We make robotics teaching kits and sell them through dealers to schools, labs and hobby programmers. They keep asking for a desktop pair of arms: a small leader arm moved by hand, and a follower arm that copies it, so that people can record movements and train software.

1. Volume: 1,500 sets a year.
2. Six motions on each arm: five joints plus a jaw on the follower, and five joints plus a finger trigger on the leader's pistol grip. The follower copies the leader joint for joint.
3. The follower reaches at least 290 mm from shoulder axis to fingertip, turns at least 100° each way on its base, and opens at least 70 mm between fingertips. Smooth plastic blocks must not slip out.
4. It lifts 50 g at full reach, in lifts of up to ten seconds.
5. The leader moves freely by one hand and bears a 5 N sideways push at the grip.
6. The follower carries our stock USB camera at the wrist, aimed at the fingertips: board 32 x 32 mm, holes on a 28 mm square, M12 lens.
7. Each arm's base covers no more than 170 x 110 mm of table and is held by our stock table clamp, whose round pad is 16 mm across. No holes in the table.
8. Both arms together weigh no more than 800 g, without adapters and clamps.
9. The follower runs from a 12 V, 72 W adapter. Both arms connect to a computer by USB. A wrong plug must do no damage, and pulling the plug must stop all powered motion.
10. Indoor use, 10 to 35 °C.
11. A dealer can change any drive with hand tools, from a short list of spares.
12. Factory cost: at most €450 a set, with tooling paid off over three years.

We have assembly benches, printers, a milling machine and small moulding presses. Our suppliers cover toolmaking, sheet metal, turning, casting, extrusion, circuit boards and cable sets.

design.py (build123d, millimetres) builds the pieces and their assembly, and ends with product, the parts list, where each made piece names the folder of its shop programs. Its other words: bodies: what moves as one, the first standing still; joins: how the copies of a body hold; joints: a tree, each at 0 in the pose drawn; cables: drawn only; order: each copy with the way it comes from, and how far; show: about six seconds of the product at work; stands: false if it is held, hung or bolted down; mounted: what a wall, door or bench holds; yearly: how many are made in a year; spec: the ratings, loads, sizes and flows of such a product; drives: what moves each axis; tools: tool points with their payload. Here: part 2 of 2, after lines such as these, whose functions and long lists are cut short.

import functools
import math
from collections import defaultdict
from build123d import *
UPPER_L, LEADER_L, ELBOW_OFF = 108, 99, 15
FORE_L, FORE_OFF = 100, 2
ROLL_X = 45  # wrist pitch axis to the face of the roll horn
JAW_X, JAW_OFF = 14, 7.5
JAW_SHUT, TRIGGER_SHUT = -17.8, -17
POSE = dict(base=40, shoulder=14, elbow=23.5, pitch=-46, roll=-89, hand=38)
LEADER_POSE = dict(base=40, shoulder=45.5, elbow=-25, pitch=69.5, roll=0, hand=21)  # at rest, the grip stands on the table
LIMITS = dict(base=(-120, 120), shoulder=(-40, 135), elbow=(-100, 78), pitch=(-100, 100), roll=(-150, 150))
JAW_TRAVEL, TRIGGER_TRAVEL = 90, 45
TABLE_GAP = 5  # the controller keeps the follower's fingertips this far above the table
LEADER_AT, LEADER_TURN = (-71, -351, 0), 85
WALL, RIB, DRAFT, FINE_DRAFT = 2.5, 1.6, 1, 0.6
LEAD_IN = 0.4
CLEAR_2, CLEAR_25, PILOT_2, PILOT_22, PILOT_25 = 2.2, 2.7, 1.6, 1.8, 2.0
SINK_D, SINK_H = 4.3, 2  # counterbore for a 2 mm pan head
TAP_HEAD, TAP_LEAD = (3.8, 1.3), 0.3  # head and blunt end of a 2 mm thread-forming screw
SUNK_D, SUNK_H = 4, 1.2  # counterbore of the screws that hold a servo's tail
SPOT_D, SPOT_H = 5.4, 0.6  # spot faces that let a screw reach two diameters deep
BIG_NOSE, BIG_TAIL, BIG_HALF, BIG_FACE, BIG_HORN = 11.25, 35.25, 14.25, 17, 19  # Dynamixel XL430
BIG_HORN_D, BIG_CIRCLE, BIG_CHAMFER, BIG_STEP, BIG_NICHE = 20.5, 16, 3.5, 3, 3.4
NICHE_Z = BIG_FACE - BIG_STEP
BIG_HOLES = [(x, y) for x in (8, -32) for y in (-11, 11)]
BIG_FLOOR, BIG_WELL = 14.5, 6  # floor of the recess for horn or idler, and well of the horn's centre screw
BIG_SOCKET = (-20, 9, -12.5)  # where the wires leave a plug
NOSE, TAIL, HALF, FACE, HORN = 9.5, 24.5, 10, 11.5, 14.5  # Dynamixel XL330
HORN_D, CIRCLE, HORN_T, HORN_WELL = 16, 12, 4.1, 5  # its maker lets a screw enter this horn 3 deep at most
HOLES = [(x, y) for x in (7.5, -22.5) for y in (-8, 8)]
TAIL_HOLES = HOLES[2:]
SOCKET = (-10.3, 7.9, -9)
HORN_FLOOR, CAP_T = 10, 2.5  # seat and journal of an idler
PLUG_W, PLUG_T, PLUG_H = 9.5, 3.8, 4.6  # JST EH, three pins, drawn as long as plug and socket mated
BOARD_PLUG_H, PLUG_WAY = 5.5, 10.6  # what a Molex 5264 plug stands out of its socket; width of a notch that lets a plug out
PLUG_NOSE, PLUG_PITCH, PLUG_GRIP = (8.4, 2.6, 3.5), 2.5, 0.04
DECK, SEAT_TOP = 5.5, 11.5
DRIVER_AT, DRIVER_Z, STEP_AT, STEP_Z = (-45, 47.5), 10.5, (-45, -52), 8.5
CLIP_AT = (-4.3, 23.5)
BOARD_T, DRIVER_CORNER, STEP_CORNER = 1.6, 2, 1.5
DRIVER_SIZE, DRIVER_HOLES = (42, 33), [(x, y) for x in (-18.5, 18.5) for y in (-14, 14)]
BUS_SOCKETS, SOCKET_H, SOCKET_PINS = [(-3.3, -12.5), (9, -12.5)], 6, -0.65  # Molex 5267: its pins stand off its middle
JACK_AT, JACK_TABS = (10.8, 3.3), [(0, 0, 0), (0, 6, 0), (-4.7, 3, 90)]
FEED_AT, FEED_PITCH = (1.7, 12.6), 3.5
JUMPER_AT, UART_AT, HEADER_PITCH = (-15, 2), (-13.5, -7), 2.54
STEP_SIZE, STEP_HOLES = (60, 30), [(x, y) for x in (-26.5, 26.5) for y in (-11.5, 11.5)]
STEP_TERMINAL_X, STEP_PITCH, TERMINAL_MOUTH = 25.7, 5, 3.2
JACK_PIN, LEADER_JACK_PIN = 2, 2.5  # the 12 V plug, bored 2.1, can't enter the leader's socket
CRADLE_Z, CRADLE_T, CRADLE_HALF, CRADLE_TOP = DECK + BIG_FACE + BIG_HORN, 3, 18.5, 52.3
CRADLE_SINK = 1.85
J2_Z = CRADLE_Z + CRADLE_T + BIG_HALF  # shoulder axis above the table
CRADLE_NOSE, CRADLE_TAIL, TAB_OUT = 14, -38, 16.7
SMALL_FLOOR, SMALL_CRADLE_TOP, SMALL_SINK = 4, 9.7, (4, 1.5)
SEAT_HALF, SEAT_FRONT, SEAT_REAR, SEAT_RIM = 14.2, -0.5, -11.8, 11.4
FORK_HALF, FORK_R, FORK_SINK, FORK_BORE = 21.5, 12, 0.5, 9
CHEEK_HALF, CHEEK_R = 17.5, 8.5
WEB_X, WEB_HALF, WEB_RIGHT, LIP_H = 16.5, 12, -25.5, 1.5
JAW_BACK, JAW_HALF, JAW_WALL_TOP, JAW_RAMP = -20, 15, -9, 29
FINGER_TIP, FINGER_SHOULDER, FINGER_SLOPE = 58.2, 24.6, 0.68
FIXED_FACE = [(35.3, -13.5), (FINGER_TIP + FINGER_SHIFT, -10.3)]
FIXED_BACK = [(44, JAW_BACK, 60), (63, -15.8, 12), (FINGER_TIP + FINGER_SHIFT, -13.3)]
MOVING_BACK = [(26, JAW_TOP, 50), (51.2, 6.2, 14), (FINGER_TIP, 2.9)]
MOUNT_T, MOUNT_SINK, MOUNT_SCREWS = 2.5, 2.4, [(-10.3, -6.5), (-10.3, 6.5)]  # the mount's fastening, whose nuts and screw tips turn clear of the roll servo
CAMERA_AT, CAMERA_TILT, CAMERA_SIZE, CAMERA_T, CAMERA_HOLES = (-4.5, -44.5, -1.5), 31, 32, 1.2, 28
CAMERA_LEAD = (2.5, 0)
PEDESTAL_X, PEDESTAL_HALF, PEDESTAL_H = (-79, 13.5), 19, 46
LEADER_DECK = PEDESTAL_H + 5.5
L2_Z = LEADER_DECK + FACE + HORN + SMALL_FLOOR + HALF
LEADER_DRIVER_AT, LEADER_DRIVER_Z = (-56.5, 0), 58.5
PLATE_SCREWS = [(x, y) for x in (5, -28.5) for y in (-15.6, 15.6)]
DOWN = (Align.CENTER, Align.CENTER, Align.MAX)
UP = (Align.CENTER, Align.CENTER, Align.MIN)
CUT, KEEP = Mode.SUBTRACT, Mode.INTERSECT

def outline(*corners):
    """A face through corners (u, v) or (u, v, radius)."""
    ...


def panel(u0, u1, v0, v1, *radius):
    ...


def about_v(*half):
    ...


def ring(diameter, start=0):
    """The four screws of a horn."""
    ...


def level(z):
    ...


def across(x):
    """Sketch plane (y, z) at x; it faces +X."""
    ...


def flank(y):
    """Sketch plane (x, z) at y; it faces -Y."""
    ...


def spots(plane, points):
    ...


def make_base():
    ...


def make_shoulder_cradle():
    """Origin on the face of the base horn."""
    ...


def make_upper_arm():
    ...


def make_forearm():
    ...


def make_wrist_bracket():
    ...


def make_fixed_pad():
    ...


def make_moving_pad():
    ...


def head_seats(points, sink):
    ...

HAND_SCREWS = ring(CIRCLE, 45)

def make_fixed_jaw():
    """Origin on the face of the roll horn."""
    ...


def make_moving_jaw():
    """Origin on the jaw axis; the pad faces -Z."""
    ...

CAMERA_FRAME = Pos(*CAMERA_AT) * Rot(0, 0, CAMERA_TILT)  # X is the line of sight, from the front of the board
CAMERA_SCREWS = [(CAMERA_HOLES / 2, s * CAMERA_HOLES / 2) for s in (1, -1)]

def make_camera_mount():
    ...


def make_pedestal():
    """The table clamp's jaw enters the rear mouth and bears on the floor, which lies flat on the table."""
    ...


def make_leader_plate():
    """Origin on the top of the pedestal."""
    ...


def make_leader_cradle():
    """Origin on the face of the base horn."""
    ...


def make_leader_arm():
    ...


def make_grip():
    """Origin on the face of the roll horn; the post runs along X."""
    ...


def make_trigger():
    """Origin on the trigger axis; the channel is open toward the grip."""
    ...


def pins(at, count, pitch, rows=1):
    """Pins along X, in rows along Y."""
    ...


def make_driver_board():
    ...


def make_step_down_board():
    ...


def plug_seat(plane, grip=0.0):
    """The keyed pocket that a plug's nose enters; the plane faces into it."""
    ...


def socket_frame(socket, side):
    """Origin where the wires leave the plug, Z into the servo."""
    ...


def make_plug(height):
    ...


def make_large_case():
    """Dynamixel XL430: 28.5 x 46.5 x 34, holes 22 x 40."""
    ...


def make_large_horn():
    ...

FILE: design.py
def idler(face, diameter, thick, circle, hole, bore):
    with BuildPart() as wheel:
        with Locations((0, 0, -face)):
            Cylinder(diameter / 2, thick, align=UP)
            chamfer(wheel.edges().sort_by(Axis.Z)[0], LEAD_IN)
            Cylinder(bore / 2 + 0.03, thick, align=UP, mode=CUT)
            Cylinder(bore / 2 + 1.15, thick - 1.6, align=UP, mode=CUT)
        with spots(level(-face), ring(circle)):
            Cylinder(hole / 2, thick, align=UP, mode=CUT)
    return wheel.part


def idler_cap(floor, bore, hole, well=0.0):
    """The flanged journal of an idler; it stands on the floor of the case's rear recess."""
    with BuildPart() as cap:
        with Locations((0, 0, -floor)):
            Cylinder(bore / 2, CAP_T, align=DOWN)
        with Locations((0, 0, -floor - CAP_T)):
            Cylinder(bore / 2 + 1, 0.4, align=UP)
            Cylinder(hole / 2, CAP_T, align=UP, mode=CUT)
            if well:
                Cylinder(2.7, well, align=UP, mode=CUT)
    return cap.part


def make_micro_case():
    """Dynamixel XL330: 20 x 34 x 23, holes 16 x 30."""
    with BuildPart() as case:
        plan = panel(-TAIL, NOSE, -HALF, HALF, 1)
        extrude(plan, FACE, both=True)
        for s in (1, -1):
            with spots(level(s * FACE), HOLES):
                Cylinder(PILOT_2 / 2, 15, mode=CUT)
            with Locations((0, 0, s * FACE)):
                Cylinder(HORN_D / 2 + 0.2, 2 * (FACE - HORN_FLOOR), mode=CUT)
            with Locations(socket_frame(SOCKET, s) * Pos(0, 0.5, PLUG_H)):
                Box(PLUG_W + 0.4, PLUG_T + 1.4, 12, align=DOWN, mode=CUT)
            extrude(plug_seat(Plane(socket_frame(SOCKET, s) * Pos(0, 0, PLUG_H))), PLUG_NOSE[2] + 0.2, mode=CUT)
            with Locations((-22, s * 4.4, FACE)):  # sunk case screws
                Cylinder(1.9, 1.2, mode=CUT)
                Box(2, 0.5, 2.4, mode=CUT)
                Box(0.5, 2, 2.4, mode=CUT)
        with BuildSketch(level(-7.2)):  # seam of the rear cover
            add(plan)
            offset(amount=-0.15, mode=CUT)
        extrude(amount=0.4, mode=CUT)
        Cylinder(3, FACE, align=UP, mode=CUT)
        with Locations((0, 0, -FACE)):
            Cylinder(PILOT_2 / 2, 8, align=UP, mode=CUT)
    return case.part


def make_micro_horn():
    with BuildPart() as horn:
        with Locations((0, 0, HORN)):
            Cylinder(HORN_D / 2, HORN_T, align=DOWN)
            chamfer(horn.edges().sort_by(Axis.Z)[-1], LEAD_IN)
            Cylinder(2.97, HORN, align=DOWN)
            Cylinder(HORN_WELL / 2, 1.2, align=DOWN, mode=CUT)
        with Locations((0, 0, HORN - 1.2)):
            Box(2.6, 0.6, 2, mode=CUT)
            Box(0.6, 2.6, 2, mode=CUT)
        with spots(level(HORN), ring(CIRCLE)):
            Cylinder(PILOT_2 / 2, HORN_T, align=DOWN, mode=CUT)
    return horn.part


def pan_head(d, length, head, high, point):
    """A cross-recessed pan head screw; origin under the head."""
    with BuildPart() as screw:
        with BuildSketch(Plane.XZ):
            add(outline((0, -length), (point[0] / 2, -length), (d / 2, point[1] - length), (d / 2, 0), (head / 2, 0), (head / 2, high * 0.5), (head * 0.33, high), (0, high)))
        revolve(axis=Axis.Z)
        with Locations((0, 0, high)):
            Box(d * 1.05, d * 0.25, high * 1.2, mode=CUT)
            Box(d * 0.25, d * 1.05, high * 1.2, mode=CUT)
    return screw.part


def tapping(d, length):
    return pan_head(d, length, 1.9 * d, 0.83 * d, (0.2 * d, 0.8 * d))


def forming(length):
    """A 2 mm thread-forming screw for plastics: its end is blunt, so 2.7 of the 3 mm that a horn allows are full thread."""
    return pan_head(2, length, *TAP_HEAD, (PILOT_2 - 0.1, TAP_LEAD))


def machine_screw(d, length):
    return pan_head(d, length, 2 * d, {2: 1.6, 2.5: 2.1}[d], (0.75 * d, 0.12 * d))


def make_nut():
    with BuildPart() as nut:
        with BuildSketch():
            RegularPolygon(2, 6, major_radius=False)
            Circle(1, mode=CUT)
        extrude(amount=1.6)
    return nut.part


def make_bus_socket():
    with BuildPart() as socket:
        Box(9.9, 4.9, SOCKET_H, align=UP)
        extrude(plug_seat(Plane(Pos(0, 0, SOCKET_H) * Rot(180, 0, 0))), PLUG_NOSE[2] + 0.2, mode=CUT)
        with Locations(*pins((0, SOCKET_PINS), 3, PLUG_PITCH)):
            Cylinder(0.35, 3.2, align=DOWN)
    return socket.part


def make_jack(pin):
    """Socket for a 5.5 mm barrel plug, which enters from +Y."""
    with BuildPart() as jack:
        extrude(flank(13.7) * panel(-4.5, 4.5, 0, 11), 3.5)
        extrude(flank(13.7) * about_v((4.5, 0), (4.5, 11, 4.4)), 14.5)
        with Locations(flank(13.7).location * Pos(0, 6.5)):
            Cylinder(3.2, 9.5, align=UP, mode=CUT)
            with Locations((0, 0, 1.5)):
                Cylinder(pin / 2, 8, align=UP)
        with Locations(*[Pos(x, y, 2) * Rot(0, 0, turn) for x, y, turn in JACK_TABS]):
            Box(2.4, 0.6, 5.2, align=DOWN)
    return jack.part


def terminal(pitch, depth, height, pin):
    """A two-pole screw terminal; the wires enter from -Y."""
    with BuildPart() as block:
        extrude(across(0) * outline((-depth / 2, 0), (-depth / 2, height * 0.65), (1.1 - depth / 2, height), (depth / 2 - 0.4, height), (depth / 2, height * 0.65), (depth / 2, 0)), pitch + 0.2, both=True)
        with GridLocations(pitch, 1, 2, 1):
            Cylinder(pin / 2, 3.4, align=DOWN)
            with Locations((0, -depth / 2, TERMINAL_MOUTH)):
                Box(pitch * 0.65, depth * 1.4, 3, mode=CUT)
            with Locations((0, 0.3, height)):
                Cylinder(pitch * 0.37, 2, mode=CUT)
                Box(pitch * 0.7, 0.5, 3, mode=CUT)
    return block.part


def make_header():
    with BuildPart() as header:
        Box(2 * HEADER_PITCH, 3 * HEADER_PITCH, 2.5, align=UP)
        with spots(level(-3), pins((0, 0), 2, HEADER_PITCH, 3)):
            Box(0.64, 0.64, 11.5, align=UP)
    return header.part


def make_jumper():
    with BuildPart() as jumper:
        Box(2.4, 5, 8.5, align=UP)
        with GridLocations(1, HEADER_PITCH, 1, 2):
            Box(0.64 - PLUG_GRIP, 0.64 - PLUG_GRIP, 8.5, align=UP, mode=CUT)
        with Locations((0, 0, 8.5)):
            Box(1.2, 3.6, 3, mode=CUT)
    return jumper.part


def make_camera():
    """Z is the line of sight, and the front of the board is z = 0."""
    with BuildPart() as board:
        with BuildSketch():
            RectangleRounded(CAMERA_SIZE, CAMERA_SIZE, 1.5)
            with GridLocations(CAMERA_HOLES, CAMERA_HOLES, 2, 2):
                Circle(CLEAR_2 / 2, mode=CUT)
        extrude(amount=-CAMERA_T)
        with Locations((-11, -1.5)):  # microphone
            Cylinder(2, 1.5, align=UP)
        with Locations(*[(x, y) for x in (-7, -0.5, 6) for y in (-13, 13)], *[(-11.5, y) for y in (4, 6.5, 9)]):
            Box(2, 1.2, 0.7, align=UP)
        with Locations((CAMERA_LEAD[0], CAMERA_LEAD[1], -CAMERA_T)):  # socket of the USB lead
            Box(5, 9, 5, align=DOWN)
        with Locations((-6, 0, -CAMERA_T)):
            Box(6, 6, 0.9, align=DOWN)
        add(camera_lens())
    return board.part


def camera_lens():
    """M12 x 0.5 lens in its fluted holder."""
    with BuildPart() as lens:
        Box(14.5, 14.5, 3, align=UP)
        Box(4.5, 21, 2.2, align=UP)
        with BuildSketch(Plane.XZ):
            add(outline((0, 0), (7.2, 0), (7.2, 9), (6, 9), (6, 10), (7, 10), (7, 15.5, 0.6), (5.2, 15.5), (3, 13.8), (2.2, 13.8), (2.2, 13.2), (0, 13.6)))
        revolve(axis=Axis.Z)
        with Locations((0, 0, 3.5)), PolarLocations(7.4, 18):
            Cylinder(0.7, 6, align=UP, mode=CUT)
    return lens.part


def make_clip():
    """Self-adhesive cable clip; the wires run along Y."""
    with BuildPart() as clip:
        extrude(panel(-6, 6, -6.5, 6.5, 1), 1.2)
        extrude(flank(0) * outline((5.5, 1.2), (5.5, 7, 2.5), (-5.5, 7, 2.5), (-5.5, 2.2), (-4.3, 2.2), (-4.3, 5.8, 1.3), (4.3, 5.8, 1.3), (4.3, 1.2)), 3.5, both=True)
    return clip.part


# ---------------------------------------------------------------- the links in their pose
def chain(base, pose, shoulder_z, length, jaw_off):
    """The frame of each link, and of the fixed side of each joint."""
    f = {"root": base}
    f["shoulder"] = base * Rot(0, 0, pose["base"])
    f["shoulder axis"] = f["shoulder"] * Pos(0, 0, shoulder_z)
    f["upper arm"] = f["shoulder axis"] * Rot(0, pose["shoulder"], 0)
    f["elbow axis"] = f["upper arm"] * Pos(ELBOW_OFF, 0, length)
    f["forearm"] = f["elbow axis"] * Rot(0, pose["elbow"], 0)
    f["pitch axis"] = f["forearm"] * Pos(FORE_L, 0, FORE_OFF)
    f["wrist"] = f["pitch axis"] * Rot(0, pose["pitch"], 0)
    f["roll axis"] = f["wrist"] * Pos(ROLL_X, 0, 0)
    f["hand"] = f["roll axis"] * Rot(pose["roll"], 0, 0)
    f["hand axis"] = f["hand"] * Pos(JAW_X, 0, jaw_off)
    f["finger"] = f["hand axis"] * Rot(0, -pose["hand"], 0)
    return f


F = chain(Rot(0, 0, -90), POSE, J2_Z, UPPER_L, JAW_OFF)
L = chain(Pos(*LEADER_AT) * Rot(0, 0, LEADER_TURN), LEADER_POSE, L2_Z, LEADER_L, 0)
HORN_LEFT, HORN_RIGHT = Rot(-90, 0, 0), Rot(90, 0, 0)
HORN_AHEAD = Pos(-HORN, 0, 0) * across(0).location
PLACES, BODIES, JOINS, ORDER, DRIVEN, SERVO = defaultdict(list), defaultdict(list), [], [], {}, {}
BODIES["frame"] = []


def point(frame, *p):
    return [round(v, 3) for v in (frame * Pos(*p)).position]


def way(frame, *d):
    return [round(v, 5) for v in ((frame * Pos(*d)).position - frame.position).normalized()]


def put(piece, body, *places):
    names = [f"{piece}-{len(PLACES[piece]) + k + 1}" for k in range(len(places))]
    PLACES[piece] += places
    BODIES[body] += names
    return names


def step(names, frame, direction, travel):
    return {"put": names, "from": way(frame, *direction), "travel": travel}


def screws(piece, body, frame, points, out):
    """Screws whose heads bear at the points and look along out, and the step that drives them."""
    names = put(piece, body, *[frame * Plane(origin=p, z_dir=out).location for p in points])
    return step(names, frame, out, 13)


def both_sides(piece, body, frame, points, half):
    return [screws(piece, body, frame, [(x, s * half, z) for x, z in points], (0, s, 0)) for s in (1, -1)]


def servo(joint, kind, body, frame, moves, turned, forked=True):
    """A servo with its horn and idler, built aside as the group of its joint's name."""
    big = kind == "Large"
    size = "Large" if big else "Micro"
    pair = put(f"{kind} servo case", body, frame) + put(f"{kind} servo horn", moves, turned)
    steps = [{"put": pair}]
    if big:
        steps.append(screws("Screw M2.5x6", moves, turned, [(0, 0, BIG_HORN - 3.2)], (0, 0, 1)))
    if forked:
        seat = BIG_FLOOR + CAP_T - 1 if big else HORN_FLOOR + CAP_T
        steps += [step(put(f"{size} idler", moves, turned), frame, (0, 0, -1), 8), step(put(f"{size} idler cap", body, frame), frame, (0, 0, -1), 8),
                  screws("Screw M2.5x8" if big else "Tapping screw 2x8", body, frame, [(0, 0, -seat)], (0, 0, -1))]
    DRIVEN[joint], SERVO[joint] = pair, (body, frame, BIG_SOCKET if big else SOCKET)
    if big:  # both sockets are filled for good, with adhesive, so that no 5 V lead can enter them
        steps.append(plugs(joint))
    return [{"group": f"{joint} servo", "steps": steps}]


def plugs(joint, sides=(1, -1), travel=15):
    """Pushes the plugs into a servo: into a small one when it is screwed in its place, so that no lead is threaded or carried."""
    body, frame, socket = SERVO[joint]
    names = put("Plug", body, *[frame * socket_frame(socket, s) for s in sides])
    JOINS.extend([name, DRIVEN[joint][0], "press"] for name in names)
    return step(names, frame, (0, 0, -1), travel)


def notch_plug(joint, side):
    """Lays a plug sideways into its notch behind the servo, and pushes it home."""
    frame = SERVO[joint][1]
    back, out = way(frame, 0, 0, -1), way(frame, 0, side, 0)
    return {"put": plugs(joint, (side,))["put"], "path": [[v * (PLUG_NOSE[2] + 0.3) for v in back], [v * 12 for v in out]]}


def driver_board(name, frame, jack, used):
    """A driver board with its connectors, built aside and screwed to its posts; frame lies on its top."""
    board = put("Driver board", "frame", frame * Pos(0, 0, -BOARD_T))
    sockets = put("Bus socket", "frame", *[frame * Pos(*at) for at in BUS_SOCKETS])
    header = put("Mode header", "frame", frame * Pos(*JUMPER_AT))
    parts = sockets + header + put(jack, "frame", frame * Pos(*JACK_AT)) + put("Feed terminal", "frame", frame * Pos(*FEED_AT) * Rot(0, 0, 180))
    jumpers = put("Jumper", "frame", *[frame * Pos(x, y + HEADER_PITCH / 2, 2.5) for x, y in pins(JUMPER_AT, 2, HEADER_PITCH)])
    leads = put("Board plug", "frame", *[board_plug(frame, k) for k in used])
    JOINS.extend([[p, board[0], "solder"] for p in parts] + [[j, header[0], "press"] for j in jumpers] + [[p, sockets[k], "press"] for p, k in zip(leads, used)])
    return [{"group": name, "steps": [{"put": board}, *[step([p], frame, (0, 0, 1), 16) for p in parts], *[step([j], frame, (0, 0, 1), 12) for j in jumpers]]},
            step([f"@{name}"], frame, (0, 0, 1), 40), screws("Tapping screw 2.5x8", "frame", frame, [(*p, 0) for p in DRIVER_HOLES], (0, 0, 1)), step(leads, frame, (0, 0, 1), 12)]


def board_plug(frame, k):
    return frame * Pos(*BUS_SOCKETS[k], SOCKET_H + BOARD_PLUG_H) * Rot(180, 0, 0)


def elbow_to_roll(f, tag, kind, elbow_horn):
    """From the elbow servo to the roll servo, which both arms have alike."""
    upper, fore, wrist, hand = (tag + n for n in ("upper arm", "forearm", "wrist", "hand"))
    steps = servo(tag + "elbow", kind, upper, f["elbow axis"] * elbow_horn, fore, f["forearm"] * elbow_horn)
    steps += [step([f"@{tag}elbow servo"], f["elbow axis"], (1, 0, 0), 20), *both_sides("Tapping screw 2x8", upper, f["elbow axis"], TAIL_HOLES, SEAT_HALF - SUNK_H), plugs(tag + "elbow"),
              step(put("Forearm", fore, f["forearm"]), f["forearm"], (1, 0, 0), 25), *both_sides("Tapping screw 2x6", fore, f["forearm"], ring(CIRCLE), CHEEK_HALF)]
    steps += servo(tag + "wrist pitch", kind, fore, f["pitch axis"] * HORN_RIGHT, wrist, f["wrist"] * HORN_RIGHT)
    steps += [step([f"@{tag}wrist pitch servo"], f["pitch axis"], (1, 0, 0), 15), *both_sides("Tapping screw 2x8", fore, f["pitch axis"], TAIL_HOLES, FACE + WALL - SUNK_H), plugs(tag + "wrist pitch")]
    steps += servo(tag + "wrist roll", kind, wrist, f["roll axis"] * HORN_AHEAD, hand, f["hand"] * HORN_AHEAD * Rot(0, 0, 45), forked=False)
    steps += [{"group": wrist, "steps": [{"put": put("Wrist bracket", wrist, f["wrist"])}, step([f"@{tag}wrist roll servo"], f["wrist"], (1, 0, 0), 10),
                                         screws("Tapping screw 2x8", wrist, f["wrist"], [(WEB_X, *p) for p in HOLES], (-1, 0, 0))]},
              step([f"@{wrist}"], f["wrist"], (1, 0, 0), 25), *both_sides("Tapping screw 2x6", wrist, f["wrist"], ring(CIRCLE), CHEEK_HALF)]
    return steps + [notch_plug(tag + "wrist roll", s) for s in (1, -1)]


def hand_servo(f, tag, kind, joint, half, turn):
    """The last servo stands on its tail in the hand, and carries the jaw or the trigger."""
    hand, finger = tag + "hand", tag + joint
    steps = servo(finger, kind, hand, f["hand axis"] * HORN_RIGHT * Rot(0, 0, 90), finger, f["finger"] * HORN_RIGHT * Rot(0, 0, turn))
    return steps + [step([f"@{finger} servo"], f["hand"], (0, 0, 1), 45), *both_sides("Tapping screw 2x8", hand, f["hand axis"], [(y, x) for x, y in TAIL_HOLES], half - SUNK_H), plugs(finger, (1,))]


# A fork is pushed onto its rests and screwed to the horn first, which its servo holds at zero; then a pin through one hole turns the idler into line.

# ---- Follower
ROOT, CRADLE = F["root"], F["shoulder"] * Pos(0, 0, CRADLE_Z)
DRIVER = ROOT * Pos(*DRIVER_AT, DRIVER_Z + BOARD_T) * Rot(0, 0, 90)
STEP_DOWN = ROOT * Pos(*STEP_AT, STEP_Z + BOARD_T) * Rot(0, 0, 90)
STEP_IN, STEP_OUT = (STEP_DOWN * Pos(s * STEP_TERMINAL_X, 0) * Rot(0, 0, s * 90) for s in (1, -1))
CAMERA = F["hand"] * CAMERA_FRAME * across(0).location
ORDER += [{"put": put("Base", "frame", ROOT)}]
ORDER += servo("base", "Large", "frame", ROOT * Pos(0, 0, DECK + BIG_FACE), "shoulder", F["shoulder"] * Pos(0, 0, DECK + BIG_FACE), forked=False)
ORDER += [step(["@base servo"], ROOT, (0, 0, 1), 20), screws("Screw M2.5x10", "frame", ROOT, [(*p, DECK - WALL + SPOT_H) for p in BIG_HOLES], (0, 0, -1))]
ORDER += driver_board("driver", DRIVER, "Power jack", (0, 1))
ORDER += [{"group": "step-down", "steps": [{"put": put("Step-down board", "frame", STEP_DOWN * Pos(0, 0, -BOARD_T))}, step(put("Step-down terminal", "frame", STEP_IN, STEP_OUT), ROOT, (0, 0, 1), 10)]},
          step(["@step-down"], ROOT, (0, 0, 1), 40), screws("Tapping screw 2.5x8", "frame", STEP_DOWN, [(*p, 0) for p in STEP_HOLES], (0, 0, 1))]
ORDER += [step(put("Shoulder cradle", "shoulder", CRADLE), ROOT, (0, 0, 1), 10), screws("Screw M2x5", "shoulder", CRADLE, [(*p, CRADLE_T - CRADLE_SINK) for p in ring(BIG_CIRCLE)], (0, 0, 1))]
ORDER += servo("shoulder", "Large", "shoulder", F["shoulder axis"] * HORN_LEFT, "upper arm", F["upper arm"] * HORN_LEFT)
ORDER += [step(["@shoulder servo"], ROOT, (0, 0, 1), 20), *both_sides("Screw M2.5x8", "shoulder", F["shoulder axis"], [p for p in BIG_HOLES if p[1] < 0], TAB_OUT),
          step(put("Upper arm", "upper arm", F["upper arm"]), F["upper arm"], (0, 0, 1), 35), *both_sides("Screw M2x6", "upper arm", F["upper arm"], ring(BIG_CIRCLE), FORK_HALF - FORK_SINK)]
for s in (-1, 1):
    clip = put("Cable clip", "upper arm", F["upper arm"] * Plane(origin=(CLIP_AT[0], s * FORK_HALF, CLIP_AT[1]), x_dir=(1, 0, 0), z_dir=(0, s, 0)).location)
    ORDER.append(step(clip, F["upper arm"], (0, s, 0), 10))
    JOINS.append([clip[0], "Upper arm-1", "glue"])
ORDER += elbow_to_roll(F, "", "Micro", HORN_RIGHT)
ORDER += [{"group": "camera", "steps": [{"put": put("Camera mount", "hand", F["hand"])}, step(put("Camera", "hand", CAMERA), CAMERA, (-1, 0, 0), 12),
                                        screws("Tapping screw 2x6", "hand", CAMERA, [(*p, -CAMERA_T) for p in CAMERA_SCREWS], (0, 0, -1)),
                                        step(put("Nut M2", "hand", *[F["hand"] * across(-MOUNT_T).location * Pos(*p) * Rot(0, 0, 30) for p in MOUNT_SCREWS]), F["hand"], (-1, 0, 0), 6)]},
          {"group": "hand", "steps": [{"put": put("Fixed jaw", "hand", F["hand"])}, step(put("Fixed pad", "hand", F["hand"]), F["hand"], (0, 0, 1), 12), step(["@camera"], F["hand"], (-1, 0, 0), 10),
                                      screws("Screw M2x4", "hand", F["hand"], head_seats(MOUNT_SCREWS, MOUNT_SINK), (1, 0, 0))]},
          step(["@hand"], F["hand"], (1, 0, 0), 25), screws("Tapping screw 2x5", "hand", F["hand"], head_seats(HAND_SCREWS, SINK_H), (1, 0, 0))]
ORDER += hand_servo(F, "", "Micro", "jaw", JAW_HALF, -JAW_SHUT)
ORDER += [{"group": "finger", "steps": [{"put": put("Moving jaw", "jaw", F["finger"])}, step(put("Moving pad", "jaw", F["finger"]), F["finger"], (0, 0, -1), 12)]},
          step(["@finger"], F["finger"], (1, 0, 0), 25), *both_sides("Tapping screw 2x6", "jaw", F["finger"], ring(CIRCLE, -JAW_SHUT), CHEEK_HALF)]
JOINS += [[f"Step-down terminal-{k}", "Step-down board-1", "solder"] for k in (1, 2)] + [[f"{n} pad-1", f"{n} jaw-1", "overmould"] for n in ("Fixed", "Moving")]

# ---- Leader
STAND, SMALL_CRADLE = L["root"], L["shoulder"] * Pos(0, 0, LEADER_DECK + FACE + HORN)
LEADER_DRIVER = STAND * Pos(*LEADER_DRIVER_AT, LEADER_DRIVER_Z + BOARD_T) * Rot(0, 0, 180)
ORDER += [step(put("Pedestal", "frame", STAND), STAND, (0, 0, 1), 10)]

ORDER += servo("leader base", "Leader", "frame", STAND * Pos(0, 0, LEADER_DECK + FACE), "leader shoulder", L["shoulder"] * Pos(0, 0, LEADER_DECK + FACE), forked=False)
ORDER += [{"group": "leader plate", "steps": [{"put": put("Leader plate", "frame", STAND * Pos(0, 0, PEDESTAL_H))}, step(["@leader base servo"], STAND, (0, 0, 1), 10),
                                              screws("Tapping screw 2x8", "frame", STAND, [(*p, LEADER_DECK - WALL) for p in HOLES], (0, 0, -1)), plugs("leader base", travel=20)]},
          step(["@leader plate"], STAND, (0, 0, 1), 10), screws("Tapping screw 2.2x9.5", "frame", STAND, [(*p, LEADER_DECK - SPOT_H) for p in PLATE_SCREWS], (0, 0, 1))]
ORDER += driver_board("leader driver", LEADER_DRIVER, "Leader jack", (0,))
ORDER += [step(put("Leader cradle", "leader shoulder", SMALL_CRADLE), STAND, (0, 0, 1), 10),
          screws("Tapping screw 2x5", "leader shoulder", SMALL_CRADLE, [(*p, SMALL_FLOOR - SINK_H) for p in ring(CIRCLE)], (0, 0, 1))]
ORDER += servo("leader shoulder", "Leader", "leader shoulder", L["shoulder axis"] * HORN_LEFT, "leader upper arm", L["upper arm"] * HORN_LEFT)
ORDER += [step(["@leader shoulder servo"], STAND, (0, 0, 1), 15), *both_sides("Tapping screw 2x6", "leader shoulder", L["shoulder axis"], [p for p in HOLES if p[1] < 0], SEAT_HALF - SMALL_SINK[1]),
          plugs("leader shoulder"),
          step(put("Leader arm", "leader upper arm", L["upper arm"]), L["upper arm"], (0, 0, 1), 30), *both_sides("Tapping screw 2x6", "leader upper arm", L["upper arm"], ring(CIRCLE), CHEEK_HALF)]
ORDER += elbow_to_roll(L, "leader ", "Leader", HORN_LEFT)
ORDER += [step(put("Grip", "leader hand", L["hand"]), L["hand"], (1, 0, 0), 3), screws("Tapping screw 2x5", "leader hand", L["hand"], head_seats(HAND_SCREWS, SINK_H), (1, 0, 0))]
ORDER += hand_servo(L, "leader ", "Leader", "trigger", SEAT_HALF, 0)
ORDER += [step(put("Trigger", "leader trigger", L["finger"]), L["finger"], (0, 0, 1), 30), *both_sides("Tapping screw 2x6", "leader trigger", L["finger"], ring(CIRCLE), CHEEK_HALF)]


# ---------------------------------------------------------------- cables
WIRE_D, WIRE_BEND, CAMERA_CABLE_D = 1.3, 4.3, 4
TRUNK_D, SLEEVE_D, SLEEVE_L = 1.5, 5.5, 9  # the 5 V pair is AWG 20; a shrunk sleeve covers its splices


def outlet(body, frame, offsets=(-PLUG_PITCH, 0, PLUG_PITCH), straight=0, bend=0, run=0):
    """Stations of the wires that leave a plug along -Z: straight on, bent toward +Y, and straight again."""
    frames = [frame] + [frame * Pos(0, 0, -straight)] * (straight > 0)
    steps = math.ceil(bend / 40)
    frames += [frame * Pos(0, WIRE_BEND, -straight) * Rot(bend * (k + 1) / steps, 0, 0) * Pos(0, -WIRE_BEND, 0) for k in range(steps)]
    frames += [frames[-1] * Pos(0, 0, -run)] * (run > 0)
    return [(body, f, offsets) for f in frames]


def servo_outlet(joint, side, **shape):
    body, frame, socket = SERVO[joint]
    return outlet(body, frame * socket_frame(socket, side), **shape)


def terminal_outlet(frame):
    """Turned so that the first wire is ground."""
    return outlet("frame", frame * Pos(0, -2.5, TERMINAL_MOUTH) * Rot(-90, 0, 180), (-STEP_PITCH / 2, STEP_PITCH / 2))


def via(body, frame, *points):
    return [(body, (frame * Pos(*p)).position) for p in points]


def lead(start, route, end, d=WIRE_D):
    """Wires side by side from one outlet to another; between them they close up and twist evenly."""
    first, last = Plane(start[-1][1]), Plane(end[-1][1])
    path = [first.origin] + [p for _, p in route] + [last.origin]
    headings = [((b - a).normalized() + (c - b).normalized()).normalized() for a, b, c in zip(path, path[1:], path[2:])]
    sides = [first.x_dir]
    for heading in headings + [last.z_dir]:
        sides.append((sides[-1] - heading * sides[-1].dot(heading)).normalized())
    twist = math.atan2(sides[-1].cross(last.x_dir).dot(last.z_dir), sides[-1].dot(last.x_dir))
    count, wires = len(start[0][2]), []
    for k in range(count):
        stations = [(body, (f * Pos(offsets[k], 0, 0)).position, -Plane(f).z_dir) for body, f, offsets in start]
        for i, ((body, p), heading) in enumerate(zip(route, headings), 1):
            turn = twist * i / (len(route) + 1)
            stations.append((body, p + (sides[i] * math.cos(turn) + heading.cross(sides[i]) * math.sin(turn)) * (k - (count - 1) / 2) * (d + 0.4), heading))
        stations += [(body, (f * Pos(offsets[k], 0, 0)).position, Plane(f).z_dir) for body, f, offsets in end[::-1]]
        wires.append({"d": d, "finish": "black rubber", "through": [[body, [round(v, 2) for v in p], [round(v, 4) for v in heading]] for body, p, heading in stations]})
    return wires


def spliced(trunk, wires, at):
    """Runs the trunk's ground and supply on into those of another lead, at its station nearest the point."""
    return [dict(core, through=[*core["through"], min(wire["through"], key=lambda s: math.dist(s[1], at))]) for core, wire in zip(trunk, wires)]


POWER_PINS, DATA_PIN = (-PLUG_PITCH, 0), (PLUG_PITCH,)
UNDER_DECK, PAST_CHEEK = dict(straight=3.3, bend=90, run=5), dict(straight=7)
# Near the ends of a joint's range the next link's cheek brushes the wires aside; the 3 mm between cheek and servo can't trap them.
WRIST_IN, WRIST_OUT = [(74, 22, -8), (86, 15, -6)], [(86.5, 15, 9.5), (79, 21, 8)]
CLIP_Y = FORK_HALF + 3.5
SPLICE_AT, SPLICE_WAY = (56, 30, -20), Vector(1, 0, -0.1).normalized()
SLEEVE = [tuple(Vector(SPLICE_AT) + SPLICE_WAY * s * SLEEVE_L / 2) for s in (-1, 1)]
SLEEVE_IN, SLEEVE_OUT = (F["forearm"] * Plane(origin=end, x_dir=(0, 1, 0), z_dir=SPLICE_WAY * s).location for end, s in zip(SLEEVE, (1, -1)))
# The tails of the two large servos meet in a JST SM in-line plug, 3 poles, 3 A, drawn round; it lies on the table beside the base.
IN_LINE_D, IN_LINE = 10, [(-11, -31, 5.5), (5, -54, 5.5)]
IN_LINE_WAY = (Vector(IN_LINE[1]) - Vector(IN_LINE[0])).normalized()
IN_LINE_ENDS = [ROOT * Plane(origin=end, x_dir=(0, 0, 1), z_dir=IN_LINE_WAY * s).location for end, s in zip(IN_LINE, (-1, 1))]
CAMERA_PLUG = outlet("hand", CAMERA * Pos(*CAMERA_LEAD, -CAMERA_T - 5), (0,))
CAMERA_END = outlet("frame", ROOT * Plane(origin=(-58, 99, CAMERA_CABLE_D / 2 + 0.2), z_dir=(-2, 1, -0.4)).location, (0,))  # from here it runs along the table to the computer
# The 5 V pair has a loop for the base's turn, and one for the elbow.
TRUNK = lead(terminal_outlet(STEP_OUT), via("frame", ROOT, (-46, -89, 18), (-51, -84, 25.5), (-67, -76, 26.5), (-82, -68, 23.5), (-79, -56, 24), (-55, -48, 28.5), (-27, -42, 34), (-6, -37, 44))
             + via("shoulder", F["shoulder axis"], (-22, -25, 1))
             + via("upper arm", F["upper arm"], (CLIP_AT[0] - 2, -CLIP_Y, 17), (CLIP_AT[0], -CLIP_Y, 30), (1, -21, 48), (4, -9, 64), (4, 5, 76),
                   (-1, 18, 80), (-15, 27, 78), (-28, 28, 76), (-33, 35, 80), (-24, 40, 84), (-8, 39, 85))
             + via("forearm", F["forearm"], (12, 35, -24), (36, 31, -23)), outlet("forearm", SLEEVE_IN, (-TRUNK_D / 2 - 0.2, TRUNK_D / 2 + 0.2)), TRUNK_D)
PITCH_TO_ROLL = lead(servo_outlet("wrist pitch", 1), via("forearm", F["forearm"], *WRIST_OUT, (60, 23, 5), (45, 26, -2), (40, 29, -11), (44, 30, -18), *SLEEVE, (73, 30, -21))
                     + via("wrist", F["wrist"], (-9, 18, -26), (3, 4, -29)), servo_outlet("wrist roll", -1, bend=90, run=3))
CABLES = [
    # driver board to base servo
    *lead(outlet("frame", board_plug(DRIVER, 0)), via("frame", ROOT, (-28, 35, 32), (-24, 27, 20), (-22, 26.5, 10)), servo_outlet("base", 1, **UNDER_DECK)),
    # base to shoulder
    *lead(servo_outlet("base", -1, **UNDER_DECK), via("frame", ROOT, *IN_LINE, (8, -79, 10), (2, -81, 33), (3, -66, 45), (4, -44, 46)), servo_outlet("shoulder", 1, straight=8)),
    *lead(outlet("frame", IN_LINE_ENDS[0], (0,)), [], outlet("frame", IN_LINE_ENDS[1], (0,)), IN_LINE_D),
    # 12 V to the step-down board, close behind the servo and clear of the clamp's land
    *lead(outlet("frame", board_plug(DRIVER, 1), POWER_PINS), via("frame", ROOT, (-35, 47, 30.5), (-39, 30, 26.5), (-39, 12, 26), (-39.5, -2, 21)), terminal_outlet(STEP_IN)),
    # data to the elbow; its loop takes up the base's whole turn
    *lead(outlet("frame", board_plug(DRIVER, 1), DATA_PIN), via("frame", ROOT, (-42, 55, 31.5), (-50, 40, 29), (-53, 27, 35), (-65, 19, 45), (-79, 11, 51), (-76, -2, 57), (-56, -2, 57))
          + via("shoulder", F["shoulder axis"], (-20, 29, -2))
          + via("upper arm", F["upper arm"], (CLIP_AT[0] - 1, CLIP_Y, 17), (CLIP_AT[0], CLIP_Y, 30), (-13, 21, 52), (-15, 18, 74), (-5, 22, 92)), servo_outlet("elbow", -1, offsets=DATA_PIN, **PAST_CHEEK)),
    # 5 V to the middle of the chain, and the sleeve over its splices
    *spliced(TRUNK, PITCH_TO_ROLL, point(F["forearm"], *SLEEVE[1])),
    *lead(outlet("forearm", SLEEVE_IN * Rot(180, 0, 0), (0,)), [], outlet("forearm", SLEEVE_OUT * Rot(180, 0, 0), (0,)), SLEEVE_D),
    # elbow to wrist pitch
    *lead(servo_outlet("elbow", 1), via("upper arm", F["upper arm"], (1.5, 15.5, 113), (-8, 18, 111), (-21, 23, 103), (-21, 25, 91), (-9, 32, 73))
          + via("forearm", F["forearm"], (26, 26, -39), (54, 23, -29), *WRIST_IN), servo_outlet("wrist pitch", -1)),
    # wrist pitch to wrist roll
    *PITCH_TO_ROLL,
    # wrist roll to jaw
    *lead(servo_outlet("wrist roll", 1, bend=30), via("wrist", F["wrist"], (7, -23, 12), (-7, -22, -1), (-3, -19, -20), (5, -10, -31), (22, -9, -26))
          + via("hand", F["hand"], (-11, 20, -7), (-13, 21, 10), (-5, 23, 13), (4.5, 23, 1.5)), servo_outlet("jaw", 1, **PAST_CHEEK)),
    # camera
    *lead(CAMERA_PLUG, via("forearm", F["shoulder"], (113, 10, 158), (52, 30, 162)) + via("upper arm", F["shoulder"], (-7, 47, 140), (-20, 40, 108)) + via("shoulder", F["shoulder"], (2, 34, 63))
          + via("frame", ROOT, (-16, 50, 32), (-30, 82, 17)), CAMERA_END, CAMERA_CABLE_D),
    # leader: driver board to base servo
    *lead(outlet("frame", board_plug(LEADER_DRIVER, 0)), via("frame", STAND, (-44, 15, 81), (-30, 20, 74), (-16, 24, 64)), servo_outlet("leader base", 1, bend=150)),
    # base to shoulder
    *lead(servo_outlet("leader base", -1, bend=150), via("frame", STAND, (-16, -23, 62), (-33, -30, 60), (-36, -43, 68)) + via("leader shoulder", L["shoulder axis"], (-20, -36, -12)),
          servo_outlet("leader shoulder", 1, **PAST_CHEEK)),
    # shoulder to elbow
    *lead(servo_outlet("leader shoulder", -1), via("leader shoulder", L["shoulder axis"], (-13, -15, 6.5), (-24, -22, 1), (-21, -34, 0), (-1, -31, 1))
          + via("leader upper arm", L["upper arm"], (15, -23, 26), (8, -19, 52), (-1, -22, 74), (-10, -26, 92), (-5, -20, 100), (2, -15, 104.5)), servo_outlet("leader elbow", -1)),
    # elbow to wrist pitch
    *lead(servo_outlet("leader elbow", 1, **PAST_CHEEK), via("leader forearm", L["forearm"], (-2, -32, -17), (10, -28, -25), (22, -4, -26), (33, 22, -18), (52, 32, -11), *WRIST_IN), servo_outlet("leader wrist pitch", -1)),
    # wrist pitch to wrist roll
    *lead(servo_outlet("leader wrist pitch", 1), via("leader forearm", L["forearm"], *WRIST_OUT, (70, 31, -3), (77, 25, -20), (77, 5, -26)), servo_outlet("leader wrist roll", -1, bend=90, run=3)),
    # wrist roll to trigger
    *lead(servo_outlet("leader wrist roll", 1, bend=50), via("leader wrist", L["wrist"], (11, 3, 17), (12, 24, 13), (11, 42, 0), (28, 53, -7), (46, 39, -9)), servo_outlet("leader trigger", 1, straight=9)),
]

# ---------------------------------------------------------------- joints and drives
def joints(f, tag, pose, last, shut, travel):
    limits = dict(LIMITS, hand=(shut, shut + travel))
    rows = [("base", "base", "frame", "shoulder", "shoulder", (0, 0, 1)), ("shoulder", "shoulder", "shoulder", "upper arm", "upper arm", (0, 1, 0)),
            ("elbow", "elbow", "upper arm", "forearm", "forearm", (0, 1, 0)), ("wrist pitch", "pitch", "forearm", "wrist", "wrist", (0, 1, 0)),
            ("wrist roll", "roll", "wrist", "hand", "hand", (1, 0, 0)), (last, "hand", "hand", last, "finger", (0, -1, 0))]
    return [{"name": tag + name, "type": "hinge", "on": on if on == "frame" else tag + on, "moves": tag + moves, "at": point(f[link], 0, 0, CRADLE_Z * (name == "base")),
             "axis": way(f[link], *axis), "range": [a - pose[key] for a in limits[key]]} for name, key, on, moves, link, axis in rows]


def tip_height(pose):
    """Of the follower's lower fingertip, above the table."""
    f = chain(ROOT, pose, J2_Z, UPPER_L, JAW_OFF)
    return min((f[link] * Pos(x, 0, z)).position.Z for link, (x, z) in (("hand", FIXED_BACK[-1]), ("hand", FIXED_FACE[-1]), ("finger", MOVING_BACK[-1]), ("finger", (FINGER_TIP, 0))))


def both_arms(seconds, base, shoulder, elbow, pitch, roll, opening):
    """The follower copies the leader, but its shoulder stays up where a fingertip would meet the table; opening runs from 0, shut, to 1."""
    led = dict(base=base, shoulder=shoulder, elbow=elbow, pitch=pitch, roll=roll, hand=TRIGGER_SHUT + opening * TRIGGER_TRAVEL)
    goal = dict(led, hand=JAW_SHUT + opening * JAW_TRAVEL)
    while tip_height(goal) < TABLE_GAP:
        goal["shoulder"] -= 0.5
    move = {}
    for tag, last, angles, pose in (("", "jaw", goal, POSE), ("leader ", "trigger", led, LEADER_POSE)):
        move.update({tag + {"pitch": "wrist pitch", "roll": "wrist roll", "hand": last}.get(key, key): a - pose[key] for key, a in angles.items()})
    return {"move": move, "seconds": seconds}


AT_REST = [*(LEADER_POSE[key] for key in LIMITS), (LEADER_POSE["hand"] - TRIGGER_SHUT) / TRIGGER_TRAVEL]

# The operator carries these joints, and their servos only read the angle; let go, the leader sinks until its grip stands on the table.
GUIDED = [f"leader {name}" for name in ("base", "shoulder", "elbow", "wrist pitch", "wrist roll")]
JOINTS = joints(F, "", POSE, "jaw", JAW_SHUT, JAW_TRAVEL) + joints(L, "leader ", LEADER_POSE, "trigger", TRIGGER_SHUT, TRIGGER_TRAVEL)
for joint in JOINTS:
    if joint["name"] in GUIDED:
        joint["holds_by"] = "hand"
    if joint["name"] == "leader elbow":
        joint["after"] = {"leader shoulder": LIMITS["shoulder"][0] - LEADER_POSE["shoulder"], "leader wrist pitch": -LEADER_POSE["pitch"]}  # with the grip lifted clear of the pedestal

# Stall torque is the peak; the continuous rating is a fifth of it.
RATINGS = {"Large": dict(rated=0.3, peak=1.5, speed=366), "Micro": dict(rated=0.104, peak=0.52, speed=618), "Leader": dict(rated=0.043, peak=0.215, speed=2298)}
SERVOS = {"Large": "Dynamixel XL430-W250-T bus servo, 12 V 1.4 A, 258.5:1, 1.5 N m, 12-bit absolute encoder",
          "Micro": "Dynamixel XL330-M288-T bus servo, 5 V 1.5 A, 288.4:1, 0.52 N m, 12-bit absolute encoder",
          "Leader": "Dynamixel XL330-M077-T bus servo, 5 V 1.5 A, 77.5:1, 0.215 N m, 12-bit absolute encoder"}
BLACK, SERVO_GREY, GREEN = "#17191e plastic", "#2b2d31 plastic", "#8cc63f plastic"
MOULDED = ["Base", "Shoulder cradle", "Upper arm", "Forearm", "Wrist bracket", "Fixed jaw", "Moving jaw", "Camera mount", "Pedestal", "Leader plate", "Leader cradle", "Leader arm", "Grip", "Trigger"]


def tapped(d, pitch, points, z0, z1):
    return [{"male": False, "d": d, "pitch": pitch, "from": [x, y, z0], "to": [x, y, z1]} for x, y in points]


def bought(name, material, finish, grams, threads=()):
    return {"bought": name, "material": material, "finish": finish, "grams": grams, **({"threads": threads} if threads else {})}


PIECES = {name: {"folder": name.lower().replace(" ", "_"), "material": "PC-ABS", "finish": BLACK} for name in MOULDED}
PIECES.update({
    "Fixed pad": {"folder": "fixed_pad", "material": "TPE", "finish": GREEN},
    "Moving pad": {"folder": "moving_pad", "material": "TPE", "finish": GREEN},
    "Driver board": {"folder": "driver_board", "material": "FR4", "finish": "black plastic"},
    "Step-down board": {"folder": "step_down_board", "material": "FR4", "finish": "#26304a plastic"},
    "Large servo case": bought(SERVOS["Large"], "PBT-GF30", SERVO_GREY, 54, tapped(2.5, 0.45, BIG_HOLES, NICHE_Z, NICHE_Z - 6.5) + tapped(2.5, 0.45, BIG_HOLES, -NICHE_Z, 6.5 - NICHE_Z)
                               + tapped(2.5, 0.45, [(0, 0)], -BIG_FLOOR, 10 - BIG_FACE)),
    "Large servo horn": bought(SERVOS["Large"], "PBT-GF30", SERVO_GREY, 3, tapped(2, 0.4, ring(BIG_CIRCLE), BIG_HORN, BIG_HORN - 4) + tapped(2.5, 0.45, [(0, 0)], BIG_HORN - 3.2, BIG_HORN - 10.5)),
    **{f"{kind} servo {part}": bought(SERVOS[kind], "PBT-GF30", "#1e2026 plastic", grams) for kind in ("Micro", "Leader") for part, grams in (("case", 17), ("horn", 1))},
    "Large idler": bought("idler wheel for XL430 (HN11-I101)", "acetal (POM)", SERVO_GREY, 1.5, tapped(2, 0.4, ring(BIG_CIRCLE), -BIG_HORN, 4 - BIG_HORN)),
    "Large idler cap": bought("idler cap for XL430 (HN11-I101)", "PA6", BLACK, 0.2),
    "Micro idler": bought("idler wheel for XL330 (FPX330-H101)", "acetal (POM)", BLACK, 0.8),
    "Micro idler cap": bought("idler cap for XL330 (FPX330-H101)", "PA6", BLACK, 0.1),
    "Plug": bought("JST EHR-3 crimp plug, keyed, 3 A", "PA6", "white plastic", 0.3),
    "Board plug": bought("Molex Mini-SPOX 5264-03 crimp plug, keyed, 3 A", "PA6", "white plastic", 0.3),
    "Bus socket": bought("Molex Mini-SPOX 5267-03A board socket, 3 A", "PA6", "#e6e0d0 plastic", 0.3),
    "Power jack": bought("high-current board socket for a 5.5 x 2.1 barrel plug, 24 V 8 A", "PBT-GF30", "black plastic", 1.8),
    "Leader jack": bought("board socket for a 5.5 x 2.5 barrel plug, 24 V 5 A", "PBT-GF30", "black plastic", 1.8),
    "Feed terminal": bought("terminal block, 2 poles, pcb 3.5 mm, 10 A", "PA6", "#4f9d5d plastic", 1),
    "Step-down terminal": bought("terminal block, 2 poles, pcb 5.00 mm, 10 A", "PA6", "#1f62b8 plastic", 1.8),
    "Mode header": bought("pin header 2 x 3, 2.54 mm", "PBT-GF30", "black plastic", 0.3),
    "Jumper": bought("jumper cap, 2.54 mm", "PBT-GF30", "#d8c030 plastic", 0.1),
    "Camera": bought("USB board camera, 2 MP, 32 x 32, M12 lens, 5 V 0.2 A", "FR4", "#16171a plastic", 9),
    "Cable clip": bought("self-adhesive cable clip 12 x 13", "PC", "clear", 0.4),
    "Nut M2": {"bought": "ISO4032 M2"},
    # The machine screws carry a nylon locking patch; the tapping screws are locked by the thread that they form
    **{f"Screw {size}": {"bought": f"ISO7045 {size}"} for size in ("M2x4", "M2x5", "M2x6", "M2.5x6", "M2.5x8", "M2.5x10")},
    **{f"Tapping screw 2x{length}": bought(f"thread-forming screw for plastics 2 x {length}, blunt end, cross-recessed pan head", "bolt steel 23MnB4", finish, grams,
                                           [{"male": True, "d": 2, "pitch": -0.63, "from": [0, 0, 0], "to": [0, 0, -length]}])
       for length, finish, grams in ((5, "zinc steel", 0.17), (6, "zinc steel", 0.19), (8, "blackened steel", 0.23))},
    **{f"Tapping screw {size}": {"bought": f"TAPPING {size}", "finish": "zinc steel"} for size in ("2.2x9.5", "2.5x8")},
})


def copies(piece, shape):
    return [place * shape for place in PLACES[piece]]


if __name__ == "__main__":
    micro_case, micro_horn = make_micro_case(), make_micro_horn()
    assembly = Compound(children=[
        ROOT * make_base(),  # Base-1
        CRADLE * make_shoulder_cradle(),  # Shoulder cradle-1
        F["upper arm"] * make_upper_arm(),  # Upper arm-1
        *copies("Forearm", make_forearm()),  # Forearm
        *copies("Wrist bracket", make_wrist_bracket()),  # Wrist bracket
        F["hand"] * make_fixed_jaw(),  # Fixed jaw-1
        F["hand"] * make_fixed_pad(),  # Fixed pad-1
        F["finger"] * make_moving_jaw(),  # Moving jaw-1
        F["finger"] * make_moving_pad(),  # Moving pad-1
        F["hand"] * make_camera_mount(),  # Camera mount-1
        STAND * make_pedestal(),  # Pedestal-1
        STAND * Pos(0, 0, PEDESTAL_H) * make_leader_plate(),  # Leader plate-1
        SMALL_CRADLE * make_leader_cradle(),  # Leader cradle-1
        L["upper arm"] * make_leader_arm(),  # Leader arm-1
        L["hand"] * make_grip(),  # Grip-1
        L["finger"] * make_trigger(),  # Trigger-1
        *copies("Driver board", make_driver_board()),  # Driver board
        *copies("Step-down board", make_step_down_board()),  # Step-down board
        *copies("Large servo case", make_large_case()),  # Large servo case
        *copies("Large servo horn", make_large_horn()),  # Large servo horn
        *copies("Micro servo case", micro_case),  # Micro servo case
        *copies("Micro servo horn", micro_horn),  # Micro servo horn
        *copies("Leader servo case", micro_case),  # Leader servo case
        *copies("Leader servo horn", micro_horn),  # Leader servo horn
        *copies("Large idler", idler(BIG_HORN, BIG_HORN_D, 4, BIG_CIRCLE, 2, 8)),  # Large idler
        *copies("Large idler cap", idler_cap(BIG_FLOOR, 8, CLEAR_25, 1)),  # Large idler cap
        *copies("Micro idler", idler(HORN, HORN_D, HORN_T, CIRCLE, PILOT_2, 6)),  # Micro idler
        *copies("Micro idler cap", idler_cap(HORN_FLOOR, 6, CLEAR_2)),  # Micro idler cap
        *copies("Plug", make_plug(PLUG_H)),  # Plug
        *copies("Board plug", make_plug(BOARD_PLUG_H)),  # Board plug
        *copies("Bus socket", make_bus_socket()),  # Bus socket
        *copies("Power jack", make_jack(JACK_PIN)),  # Power jack
        *copies("Leader jack", make_jack(LEADER_JACK_PIN)),  # Leader jack
        *copies("Feed terminal", terminal(FEED_PITCH, 7, 8.6, 1.1)),  # Feed terminal
        *copies("Step-down terminal", terminal(STEP_PITCH, 7.6, 10.5, 1.2)),  # Step-down terminal
        *copies("Mode header", make_header()),  # Mode header
        *copies("Jumper", make_jumper()),  # Jumper
        CAMERA * make_camera(),  # Camera-1
        *copies("Cable clip", make_clip()),  # Cable clip
        *copies("Nut M2", make_nut()),  # Nut M2
        *copies("Screw M2x4", machine_screw(2, 4)),  # Screw M2x4
        *copies("Screw M2x5", machine_screw(2, 5)),  # Screw M2x5
        *copies("Screw M2x6", machine_screw(2, 6)),  # Screw M2x6
        *copies("Screw M2.5x6", machine_screw(2.5, 6)),  # Screw M2.5x6
        *copies("Screw M2.5x8", machine_screw(2.5, 8)),  # Screw M2.5x8
        *copies("Screw M2.5x10", machine_screw(2.5, 10)),  # Screw M2.5x10
        *copies("Tapping screw 2x5", forming(5)),  # Tapping screw 2x5
        *copies("Tapping screw 2x6", forming(6)),  # Tapping screw 2x6
        *copies("Tapping screw 2x8", forming(8)),  # Tapping screw 2x8
        *copies("Tapping screw 2.2x9.5", tapping(2.2, 9.5)),  # Tapping screw 2.2x9.5
        *copies("Tapping screw 2.5x8", tapping(2.5, 8)),  # Tapping screw 2.5x8
    ])

product = {
    "name": "Leader and follower desktop arm pair",
    "yearly": 1500,
    "pieces": PIECES,
    "bodies": dict(BODIES),
    "joins": JOINS,
    "joints": JOINTS,
    "drives": [{"joint": joint, "by": pair, **RATINGS[pair[0].split()[0]], "brake": False} for joint, pair in DRIVEN.items() if joint not in GUIDED],
    # The payload is for short lifts: at full reach it takes 0.26 N m at the elbow and 0.49 at the shoulder, over their continuous ratings and within half of stall.
    "tools": [{"on": "Fixed jaw-1", "at": point(F["hand"], 62, 0, -8), "payload_kg": 0.05}],
    # Follower, 12 V 6 A adapter into the driver board's jack, behind a 7 A fuse and a clamp diode; with all six servos stalled it gives 5.5 A.
    # Bus socket 1 feeds base and shoulder (1.4 A each); socket 2 feeds the step-down board (2.7 A) and carries the micro servos' data wire to the elbow.
    # The plugs in the large servos are glued in, and so is the leader's lead in its board: no loose plug brings 12 V to a 5 V servo.
    # Follower, 5 V 8 A from the step-down board, behind a 7 A fuse: elbow, wrist pitch, wrist roll and jaw draw 1.5 A each at stall, 6 A in all.
    # Their AWG 20 pair is spliced into the middle of the chain: wrist pitch and elbow hang on one side, wrist roll and jaw on the other, so no plug carries over 3 A.
    # Leader, 5 V 4 A adapter with a 5.5 x 2.5 plug into its own driver board: all six servos in one chain. They are read, not driven, but for the trigger's weak return.
    # Each servo holds its driver and encoder, and is reached by ground, supply and half-duplex data. The camera has its own USB cable to the computer, 5 V 0.2 A.
    # There are no brakes and no stop button: pulling the adapter's plug cuts the drives
    "cables": CABLES,
    "order": ORDER,  # the pads come moulded onto their jaws, and the plugs crimped onto their leads
    "show": [both_arms(1, *AT_REST), both_arms(0.7, 30, 10, -5, 65, 0, 0.7), both_arms(0.6, 30, 30, -10, 55, 0, 0.7), both_arms(0.4, 30, 30, -10, 55, 0, 0.15), both_arms(0.7, 30, -10, -15, 60, 0, 0.15),
             both_arms(1.2, 110, 5, -10, 70, 70, 0.15), both_arms(0.7, 110, 30, -10, 55, 70, 0.15), both_arms(0.4, 110, 30, -10, 55, 70, 0.9), both_arms(1, 40, 14, 0, -20, -89, 0.6)],
    "stands": False,
    "mounted": ["Base-1", "Pedestal-1"],  # C-clamps hold them to the table's edge, on the base's ribbed land and on the pedestal's floor
    "spec": {"grams": 712, "volts": 12, "watts": 72},
}
